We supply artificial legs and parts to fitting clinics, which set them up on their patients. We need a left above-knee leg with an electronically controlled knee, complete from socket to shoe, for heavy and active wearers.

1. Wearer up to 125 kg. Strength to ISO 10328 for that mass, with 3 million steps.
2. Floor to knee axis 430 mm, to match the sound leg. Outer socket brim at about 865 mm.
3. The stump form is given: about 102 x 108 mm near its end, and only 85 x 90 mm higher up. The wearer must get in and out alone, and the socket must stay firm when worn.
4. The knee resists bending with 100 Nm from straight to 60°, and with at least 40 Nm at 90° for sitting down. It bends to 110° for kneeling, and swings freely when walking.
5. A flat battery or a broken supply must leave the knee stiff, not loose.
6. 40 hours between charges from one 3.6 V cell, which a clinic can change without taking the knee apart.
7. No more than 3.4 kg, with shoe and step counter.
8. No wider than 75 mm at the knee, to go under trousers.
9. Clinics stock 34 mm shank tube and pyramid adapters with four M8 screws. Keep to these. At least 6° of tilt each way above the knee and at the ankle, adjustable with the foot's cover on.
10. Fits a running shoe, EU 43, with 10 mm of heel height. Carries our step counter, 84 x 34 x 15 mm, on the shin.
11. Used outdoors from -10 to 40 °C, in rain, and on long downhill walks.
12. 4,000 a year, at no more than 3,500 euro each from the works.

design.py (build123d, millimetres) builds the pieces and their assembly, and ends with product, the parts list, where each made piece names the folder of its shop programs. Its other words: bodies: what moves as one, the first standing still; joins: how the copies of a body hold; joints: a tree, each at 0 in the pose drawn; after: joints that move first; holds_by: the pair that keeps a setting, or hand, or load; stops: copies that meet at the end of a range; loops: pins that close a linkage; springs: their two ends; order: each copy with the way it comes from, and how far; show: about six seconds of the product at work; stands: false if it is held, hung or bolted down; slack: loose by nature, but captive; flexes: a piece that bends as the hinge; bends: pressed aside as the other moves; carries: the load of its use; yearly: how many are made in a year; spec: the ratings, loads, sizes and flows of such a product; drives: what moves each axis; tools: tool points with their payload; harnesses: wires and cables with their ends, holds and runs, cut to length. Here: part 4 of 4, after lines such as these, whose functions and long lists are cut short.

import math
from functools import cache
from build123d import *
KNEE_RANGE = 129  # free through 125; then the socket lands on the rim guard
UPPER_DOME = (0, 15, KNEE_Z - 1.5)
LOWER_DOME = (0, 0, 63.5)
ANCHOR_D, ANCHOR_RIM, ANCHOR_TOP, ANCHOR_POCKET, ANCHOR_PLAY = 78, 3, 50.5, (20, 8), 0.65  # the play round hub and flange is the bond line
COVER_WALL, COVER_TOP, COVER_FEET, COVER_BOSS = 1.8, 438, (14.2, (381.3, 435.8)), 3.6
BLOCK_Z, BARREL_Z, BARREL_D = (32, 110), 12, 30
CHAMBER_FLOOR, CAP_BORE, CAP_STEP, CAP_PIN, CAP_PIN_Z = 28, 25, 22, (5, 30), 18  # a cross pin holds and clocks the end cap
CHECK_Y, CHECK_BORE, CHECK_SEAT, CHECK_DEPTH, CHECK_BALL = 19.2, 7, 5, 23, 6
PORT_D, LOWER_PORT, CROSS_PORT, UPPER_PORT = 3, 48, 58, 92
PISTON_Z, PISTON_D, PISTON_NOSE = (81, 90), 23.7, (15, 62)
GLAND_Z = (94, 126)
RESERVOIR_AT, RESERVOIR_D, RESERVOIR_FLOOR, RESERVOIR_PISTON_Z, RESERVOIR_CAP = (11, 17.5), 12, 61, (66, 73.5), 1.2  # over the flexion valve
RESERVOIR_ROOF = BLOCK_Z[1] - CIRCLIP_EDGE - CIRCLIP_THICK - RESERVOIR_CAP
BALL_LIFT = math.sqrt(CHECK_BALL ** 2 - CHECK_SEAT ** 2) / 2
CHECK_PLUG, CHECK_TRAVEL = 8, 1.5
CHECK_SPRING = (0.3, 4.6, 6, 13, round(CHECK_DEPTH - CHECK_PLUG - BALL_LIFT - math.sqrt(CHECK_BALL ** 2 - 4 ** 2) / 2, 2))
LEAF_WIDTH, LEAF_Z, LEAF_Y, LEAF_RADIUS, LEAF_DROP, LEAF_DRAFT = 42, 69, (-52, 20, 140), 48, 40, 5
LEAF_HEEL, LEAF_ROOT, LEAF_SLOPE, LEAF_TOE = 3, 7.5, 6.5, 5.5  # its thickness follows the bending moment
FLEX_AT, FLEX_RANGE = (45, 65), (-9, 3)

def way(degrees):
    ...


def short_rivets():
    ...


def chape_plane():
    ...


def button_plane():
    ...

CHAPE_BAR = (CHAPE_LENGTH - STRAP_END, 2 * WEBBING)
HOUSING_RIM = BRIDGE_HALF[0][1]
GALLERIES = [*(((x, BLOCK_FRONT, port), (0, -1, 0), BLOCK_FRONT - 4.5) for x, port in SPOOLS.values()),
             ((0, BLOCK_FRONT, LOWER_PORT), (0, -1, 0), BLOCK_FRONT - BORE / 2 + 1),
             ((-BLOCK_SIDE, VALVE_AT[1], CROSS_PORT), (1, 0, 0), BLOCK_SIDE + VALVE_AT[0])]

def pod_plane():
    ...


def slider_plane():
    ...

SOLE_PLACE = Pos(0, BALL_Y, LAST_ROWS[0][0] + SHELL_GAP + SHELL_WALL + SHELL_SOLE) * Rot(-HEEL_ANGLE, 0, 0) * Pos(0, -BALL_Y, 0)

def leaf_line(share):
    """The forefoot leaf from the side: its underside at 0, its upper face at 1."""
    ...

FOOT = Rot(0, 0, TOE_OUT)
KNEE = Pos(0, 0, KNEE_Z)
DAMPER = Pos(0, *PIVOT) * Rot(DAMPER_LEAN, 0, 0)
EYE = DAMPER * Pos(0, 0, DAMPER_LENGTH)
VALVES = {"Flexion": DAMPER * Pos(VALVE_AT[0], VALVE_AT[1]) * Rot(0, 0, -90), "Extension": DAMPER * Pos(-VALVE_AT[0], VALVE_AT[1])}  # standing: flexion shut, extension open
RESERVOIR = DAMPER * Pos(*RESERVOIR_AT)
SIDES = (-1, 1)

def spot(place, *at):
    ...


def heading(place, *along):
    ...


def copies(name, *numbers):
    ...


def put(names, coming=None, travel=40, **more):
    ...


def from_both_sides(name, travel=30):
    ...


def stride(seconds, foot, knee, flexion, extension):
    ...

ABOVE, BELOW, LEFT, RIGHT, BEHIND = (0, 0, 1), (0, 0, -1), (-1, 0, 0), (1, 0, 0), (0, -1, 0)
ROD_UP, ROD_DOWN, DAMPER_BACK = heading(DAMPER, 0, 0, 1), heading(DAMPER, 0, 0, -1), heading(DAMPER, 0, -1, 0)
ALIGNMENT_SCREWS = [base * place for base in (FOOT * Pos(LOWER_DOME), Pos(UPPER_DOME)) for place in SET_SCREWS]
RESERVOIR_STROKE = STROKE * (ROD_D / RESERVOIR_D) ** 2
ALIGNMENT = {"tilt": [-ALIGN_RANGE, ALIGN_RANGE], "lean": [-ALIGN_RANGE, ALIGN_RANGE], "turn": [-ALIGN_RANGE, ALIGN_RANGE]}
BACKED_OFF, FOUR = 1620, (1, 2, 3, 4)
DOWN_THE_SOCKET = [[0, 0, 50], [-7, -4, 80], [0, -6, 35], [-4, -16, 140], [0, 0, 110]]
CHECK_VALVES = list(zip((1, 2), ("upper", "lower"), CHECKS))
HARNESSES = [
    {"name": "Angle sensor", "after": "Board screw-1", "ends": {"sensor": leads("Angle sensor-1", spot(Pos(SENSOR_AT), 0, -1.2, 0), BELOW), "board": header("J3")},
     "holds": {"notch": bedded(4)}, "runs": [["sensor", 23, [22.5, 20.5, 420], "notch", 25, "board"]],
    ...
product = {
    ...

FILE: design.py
    "joints": [
        {"name": "foot flexure", "type": "hinge", "on": "foot", "moves": "ankle", "at": spot(FOOT, 0, *FLEX_AT), "axis": heading(FOOT, 1, 0, 0), "range": FLEX_RANGE, "flexes": "Forefoot leaf-1"},
        # With the shoe off, a key reaches these four screws through the holes in the foot shell.
        {"name": "lower alignment", "type": "ball", "on": "ankle", "moves": "shank", "at": LOWER_DOME, "axis": ABOVE, "range": ALIGNMENT,
         "after": {f"screw {k}": BACKED_OFF for k in range(1, 5)}, "holds_by": ["Alignment screw-2", "Foot adapter-1"]},
        {"name": "knee", "type": "hinge", "on": "shank", "moves": "knee head", "at": spot(KNEE), "axis": RIGHT, "range": [0, KNEE_RANGE], "holds_by": "load"},
        {"name": "upper alignment", "type": "ball", "on": "knee head", "moves": "thigh", "at": UPPER_DOME, "axis": ABOVE, "range": ALIGNMENT,
         "after": {f"screw {k}": BACKED_OFF for k in range(5, 9)}, "holds_by": ["Alignment screw-6", "Knee pyramid-1"]},
        {"name": "belt loop", "type": "hinge", "on": "thigh", "moves": "loop", "at": spot(chape_plane().location, 0, *CHAPE_BAR), "axis": list(chape_plane().x_dir), "slack": True},
        {"name": "damper pivot", "type": "hinge", "on": "shank", "moves": "cylinder", "at": spot(DAMPER), "axis": RIGHT},
        {"name": "damper stroke", "type": "slide", "on": "cylinder", "moves": "rod", "at": spot(DAMPER, 0, 0, GLAND_Z[1] - 8), "axis": ROD_DOWN},
        # Floats on the oil (ISO VG 15, 1 to 2 bar); its range is what the rod displaces, with 5 mm to spare below and 9.7 above: oil from -10 to 80 C
        {"name": "reservoir", "type": "slide", "on": "cylinder", "moves": "reservoir piston", "at": spot(RESERVOIR, 0, 0, RESERVOIR_PISTON_Z[0]), "axis": ROD_UP,
         "range": [0, round(RESERVOIR_STROKE, 1)], "holds_by": "load"},
        *({"name": f"{name} check", "type": "slide", "on": "cylinder", "moves": f"{name} check ball", "at": spot(place, 0, 0, BALL_LIFT - CHECK_DEPTH), "axis": heading(place, *ABOVE),
           "range": [0, CHECK_TRAVEL], "holds_by": "load"} for _, name, place in CHECK_VALVES),
        *({"name": f"{name.lower()} valve", "type": "hinge", "on": "cylinder", "moves": f"{name.lower()} spool", "at": spot(place, 0, 0, BLOCK_Z[0]), "axis": ROD_UP, "range": [0, 90]}
          for name, place in VALVES.items()),
        *({"name": f"screw {k}", "type": "screw", "on": "shank" if k < 5 else "thigh", "moves": f"screw {k}", "at": spot(place), "axis": heading(place, 0, 0, 1), "pitch": 1.25,
           "range": [0, BACKED_OFF]} for k, place in enumerate(ALIGNMENT_SCREWS, 1)),
    ],
    "loops": [{"between": ["rod", "knee head"], "at": spot(EYE), "axis": RIGHT}],
    "stops": [{"joint": "knee", "at": 0, "between": ["Knee head-1", "Bumper-1"]}, {"joint": "knee", "at": KNEE_RANGE, "between": ["Socket-1", "Rim guard-1"]},
              *({"joint": f"{name.lower()} valve", "at": end, "between": [f"{name} spool-1", "Cylinder-1"]} for name in VALVES for end in (0, 90)),
              *({"joint": f"{name} check", "at": 0, "between": [f"Check ball-{k}", "Cylinder-1"]} for k, name, _ in CHECK_VALVES)],
    "bends": [["Heel pad-1", "Forefoot leaf-1"]],
    "springs": [{"copy": "Reservoir spring-1", "from": ["reservoir piston", spot(RESERVOIR, 0, 0, RESERVOIR_PISTON_Z[1])], "to": ["cylinder", spot(RESERVOIR, 0, 0, RESERVOIR_ROOF)]},
                {"copy": "Extension spring-1", "from": ["cylinder", spot(DAMPER, 0, 0, CHAMBER_FLOOR)], "to": ["rod", spot(DAMPER, 0, 0, PISTON_Z[0])]},
                *({"copy": f"Check spring-{k}", "from": ["cylinder", spot(place, 0, 0, -CHECK_PLUG)], "to": [f"{name} check ball", spot(place, 0, 0, -CHECK_PLUG - CHECK_SPRING[4])]}
                  for k, name, place in CHECK_VALVES),
                {"copy": "Forefoot leaf-1", "from": ["foot", spot(FOOT, 0, *leaf_line(0.5)[-1])], "to": ["ankle", spot(FOOT, 0, 0, LEAF_Z + LEAF_ROOT)]}],
    "drives": [{"joint": f"{name.lower()} valve", "by": [f"Valve motor-{k}", f"Valve motor shaft-{k}"], "rated": 0.03, "peak": 0.06, "speed": 900} for k, name in enumerate(VALVES, 1)],
    "tools": [{"on": "Socket anchor-1", "at": spot(Pos(UPPER_DOME), 0, 0, ANCHOR_TOP), "payload_kg": 125}],  # the wearer
    # Rails: CELL 3.0 to 4.2 V from the 2 Ah cell (its own protection board guards the lead), fused at 2 A slow, feeds both valve bridges (DRV8837, 0.3 A each, 0.6 A for an instant at a start) and the vibrator;
    # +3V0, 30 mA, from the regulator feeds processor, radio, encoders, angle sensor, strain gauges and the damper's thermistor; +5V, 0.5 A, comes from the charger.
    # Each valve motor and its encoder: a six-wire lead to J5 or J6. Damper thermistor: J5's seventh pin. Angle sensor: J3. Strain gauges: five wires, through the pylon's plug to J4.
    # At power-up each valve is run against its stop, which zeroes its encoder.
    # The stance setting leaves the notches open, so the knee can always be straightened; past 100 degrees, where the damper nears its dead centre, both valves open fully.
    # A long way downhill heats the damper: from 65 C the vibrator warns, and from 75 C the flexion valve keeps the knee stiff until the oil has cooled.
    # There is no stop button: on a low cell the valves go to their stance setting. If cell, plug or fuse fails, the board's 0.47 F hold-up capacitor takes them there and sounds the beeper.
    "harnesses": HARNESSES,
    "order": [
        {"group": "gland", "steps": [put("Gland-1"), put("Rod bush-1", ROD_UP), put("Wiper-1", ROD_UP), put("Rod seal-1", ROD_DOWN), put("Seal retainer-1", ROD_DOWN), put("Bore O-ring-1", ROD_DOWN)]},
        {"group": "piston", "steps": [put("Piston-1"), put("Piston O-ring-1", ROD_DOWN), put("Piston slipper-1", ROD_DOWN), put("Guide band-1", ROD_UP), put("Relief valve-1", ROD_DOWN),
                                      put("Piston rod-1", ROD_UP)]},
        {"group": "eye", "steps": [put("Rod eye-1"), put("Rod bush-2", RIGHT)]},
        {"group": "reservoir", "steps": [put("Reservoir piston-1"), put("Reservoir O-ring-1", ROD_DOWN)]},
        {"group": "end cap", "steps": [put("End cap-1"), *from_both_sides("Pivot bush"), put("Bore O-ring-2", ROD_UP)]},
        *({"group": f"spool {k}", "steps": [put(f"{name} spool-1"), put(f"Spool O-ring-{k}", ROD_UP, 80)]} for k, name in enumerate(VALVES, 1)),
        {"group": "damper", "steps": [
            put("Cylinder-1"), *(put(f"Sealing plug-{k}", heading(DAMPER, *(-v for v in along)), 10) for k, (_, along, _) in enumerate(GALLERIES, 1)),
            *(put(f"Check {name}-{k}", coming) for k, coming in ((1, ROD_UP), (2, ROD_DOWN)) for name in ("ball", "spring", "plug")),
            put("@spool 1", ROD_DOWN, 90), put("@spool 2", ROD_DOWN, 90), put("Motor plate-1", ROD_DOWN), put(copies("Plate screw"), ROD_DOWN),
            put("@reservoir", ROD_UP, 60), put("Reservoir spring-1", ROD_UP), put("Reservoir cap-1", ROD_UP), put("Reservoir circlip-1", ROD_UP),
            put("@end cap", ROD_DOWN), put("Cap pin-1", LEFT), put("Extension spring-1", ROD_UP, 90),
            put("@piston", ROD_UP, 60), put("@gland", ROD_UP, 90), put("@eye", ROD_UP), put("Filling seal-1", DAMPER_BACK), put("Filling screw-1", DAMPER_BACK),
            *(put([f"Valve motor-{k}", f"Valve motor shaft-{k}"], ROD_DOWN, 60) for k in (1, 2)),
            put("Damper thermistor-1", heading(DAMPER, 0, 1, 0)), put(copies("Cable clip"), heading(DAMPER, 0, 1, 0))]},
        {"group": "electronics", "steps": [put("Stop bridge-1"), put("Charging socket-1", ABOVE), put(copies("Bumper"), ABOVE), put("Angle sensor-1", BEHIND),
                                           put("Sound vent-1", (0, 1, 0)), put("Controller board-1", BEHIND), put(copies("Board screw"), BEHIND)]},
        {"group": "cover", "steps": [put("Electronics cover-1"), put("Cover gasket-1", (0, 1, 0))]},
        {"group": "head", "steps": [put("Knee head-1"), put("Knee pyramid-1", ABOVE), put("Pyramid pin-1", LEFT),
                                    *(put([f"Bearing cup-{k}", f"Bearing needles-{k}"], (side, 0, 0)) for k, side in enumerate(SIDES, 1)), put("Ring magnet-1", RIGHT), *from_both_sides("Thrust washer")]},
        {"group": "knee", "steps": [
            put("Frame-1"), put("Tube clamp-1", BELOW), put("Seat pin-1", BEHIND), put("Pylon bung-1", BELOW, 80), put("Lead grommet-1", LEFT), *from_both_sides("Pivot insert"),
            put("@damper", ROD_UP, 220), put("Lower pin-1", LEFT, 60), put("Rim guard-1", path=[[0, 0, 8], [0, -50, 0]]), put("@electronics", ABOVE, 70), put(copies("Bridge screw"), ABOVE),
            put("@cover", turn={"at": [0, HOUSING_RIM - 1, COVER_TOP - 1], "axis": RIGHT, "angle": -4}, path=[[0, -3.5, -3.5], [0, 0, 80]]), put("Port cap-1", ABOVE),
            put("@head", path=[[0, 1, 4], [0, 0.2, 3], [0, 0, 60]]), put("Axle-1", RIGHT, 70), put("Upper pin-1", LEFT, 50), put(copies("Cover screw"), BEHIND, 70),
            *from_both_sides("Cap gasket"), put("Cell-1", LEFT, 70), *from_both_sides("Axle cap")]},
        {"group": "pylon", "steps": [put("Lower receiver-1"), put(copies("Strain gauge"), BELOW, 60), put("Pylon-1", ABOVE)]},
        {"group": "chape", "steps": [put("Wire loop-1"), put("Chape-1", in_place="threaded")]},
        {"group": "liner", "steps": [put("Liner-1"), put("Liner nut-1", path=[list(button_plane().z_dir * -40), [0, 0, 130]])]},
        {"group": "socket", "steps": [
            put("Socket-1"), put("Socket anchor-1", path=DOWN_THE_SOCKET), put("Socket plate-1", BELOW), put("Upper receiver-1", BELOW),
            put(copies("Anchor screw", *FOUR), path=DOWN_THE_SOCKET), put("Socket door-1", RIGHT, 70),
            put(["Upper strap-1", "Lower strap-1"], BEHIND, 90), put(["Buckle base-1", "Buckle lever-1", "Buckle bail-1", "Buckle rack-1"], way(80), 60), put("@chape", chape_plane().z_dir),
            *(put(f"Rivet-{k}", plane.z_dir, 20) for k, plane in enumerate(short_rivets(), 1)), put("Chape rivet-1", chape_plane().z_dir, 20)]},
        put("Forefoot leaf-1"), put("Foot adapter-1", ABOVE), put(copies("Adapter bolt"), BELOW),
        {"group": "sole leaf", "steps": [put("Sole leaf-1"), put("Heel pad-1", ABOVE)]},
        put("@sole leaf", BELOW), put(copies("Leaf bolt"), heading(FOOT * SOLE_PLACE, *BELOW)), put(copies("Leaf nut"), heading(FOOT * SOLE_PLACE, *ABOVE)),
        {"group": "shell", "steps": [put("Foot shell-1"), put("Shell sole-1", BELOW)]},
        put("@shell", path=[[0, 0, -8], heading(FOOT, 0, 25, 0), heading(FOOT, 0, 130, -130)]),
        put("@pylon", ABOVE, 70), *(put(f"Alignment screw-{k}", heading(ALIGNMENT_SCREWS[k - 1], *ABOVE), 18) for k in range(1, 5)),
        put("Shell cap-1", ABOVE, 110), put("@knee", ABOVE, 90), put(copies("Clamp screw"), LEFT),
        put("@socket", ABOVE), *(put(f"Alignment screw-{k}", heading(ALIGNMENT_SCREWS[k - 1], *ABOVE), 15) for k in range(5, 9)),
        put("Distal pad-1", path=DOWN_THE_SOCKET), put("@liner", ABOVE, 420), put("Pull tab-1", button_plane().z_dir), put("Liner button-1", button_plane().z_dir),
        put("Step counter-1", pod_plane().z_dir), put("Shin band-1", in_place="wound"), put("Band slider-1", slider_plane().z_dir), put("Rubber ring-1", in_place="wound"),
        put(["Shoe sole-1", "Shoe upper-1", "Shoe cage-1", "Shoe lace-1"], BELOW, 170),
    ],
    "show": [
        stride(0.4, foot=2.5, knee=0, flexion=0, extension=0),  # heel strike
        stride(0.5, foot=-2, knee=15, flexion=18, extension=0),  # the knee yields under load
        stride(0.6, foot=-6, knee=2, flexion=18, extension=0),  # over the forefoot
        stride(0.7, foot=-4, knee=62, flexion=90, extension=0),  # swing is released
        stride(0.8, foot=0, knee=0, flexion=0, extension=60),  # cushioned extension
        stride(1.7, foot=-4, knee=105, flexion=24, extension=0),  # sitting down
        stride(1.4, foot=0, knee=0, flexion=0, extension=0),
    ],
    "carries": [{"on": ["Socket anchor-1"], "newtons": 1230}],  # a wearer of 125 kg, on the end of the stump
    "stands": False,  # worn: the thigh holds it upright
    "spec": {
        "grams": 3400,
        "volts": 3.6, "run_hours": 40,
        "loads": [{"joint": "knee", "newton_metres": 100}, {"in": "Cylinder-1", "bar": 100}],  # braking: 4.4 kN on the 22.5 mm lever
        "flows": [{"of": "oil", "bar": 100, "in": spot(DAMPER, 0, 0, LOWER_PORT), "out": spot(RESERVOIR, 0, 0, RESERVOIR_FLOOR + 2),
                   "open": {"flexion valve": 90}, "shut": {"flexion valve": 0}}],
    },
}
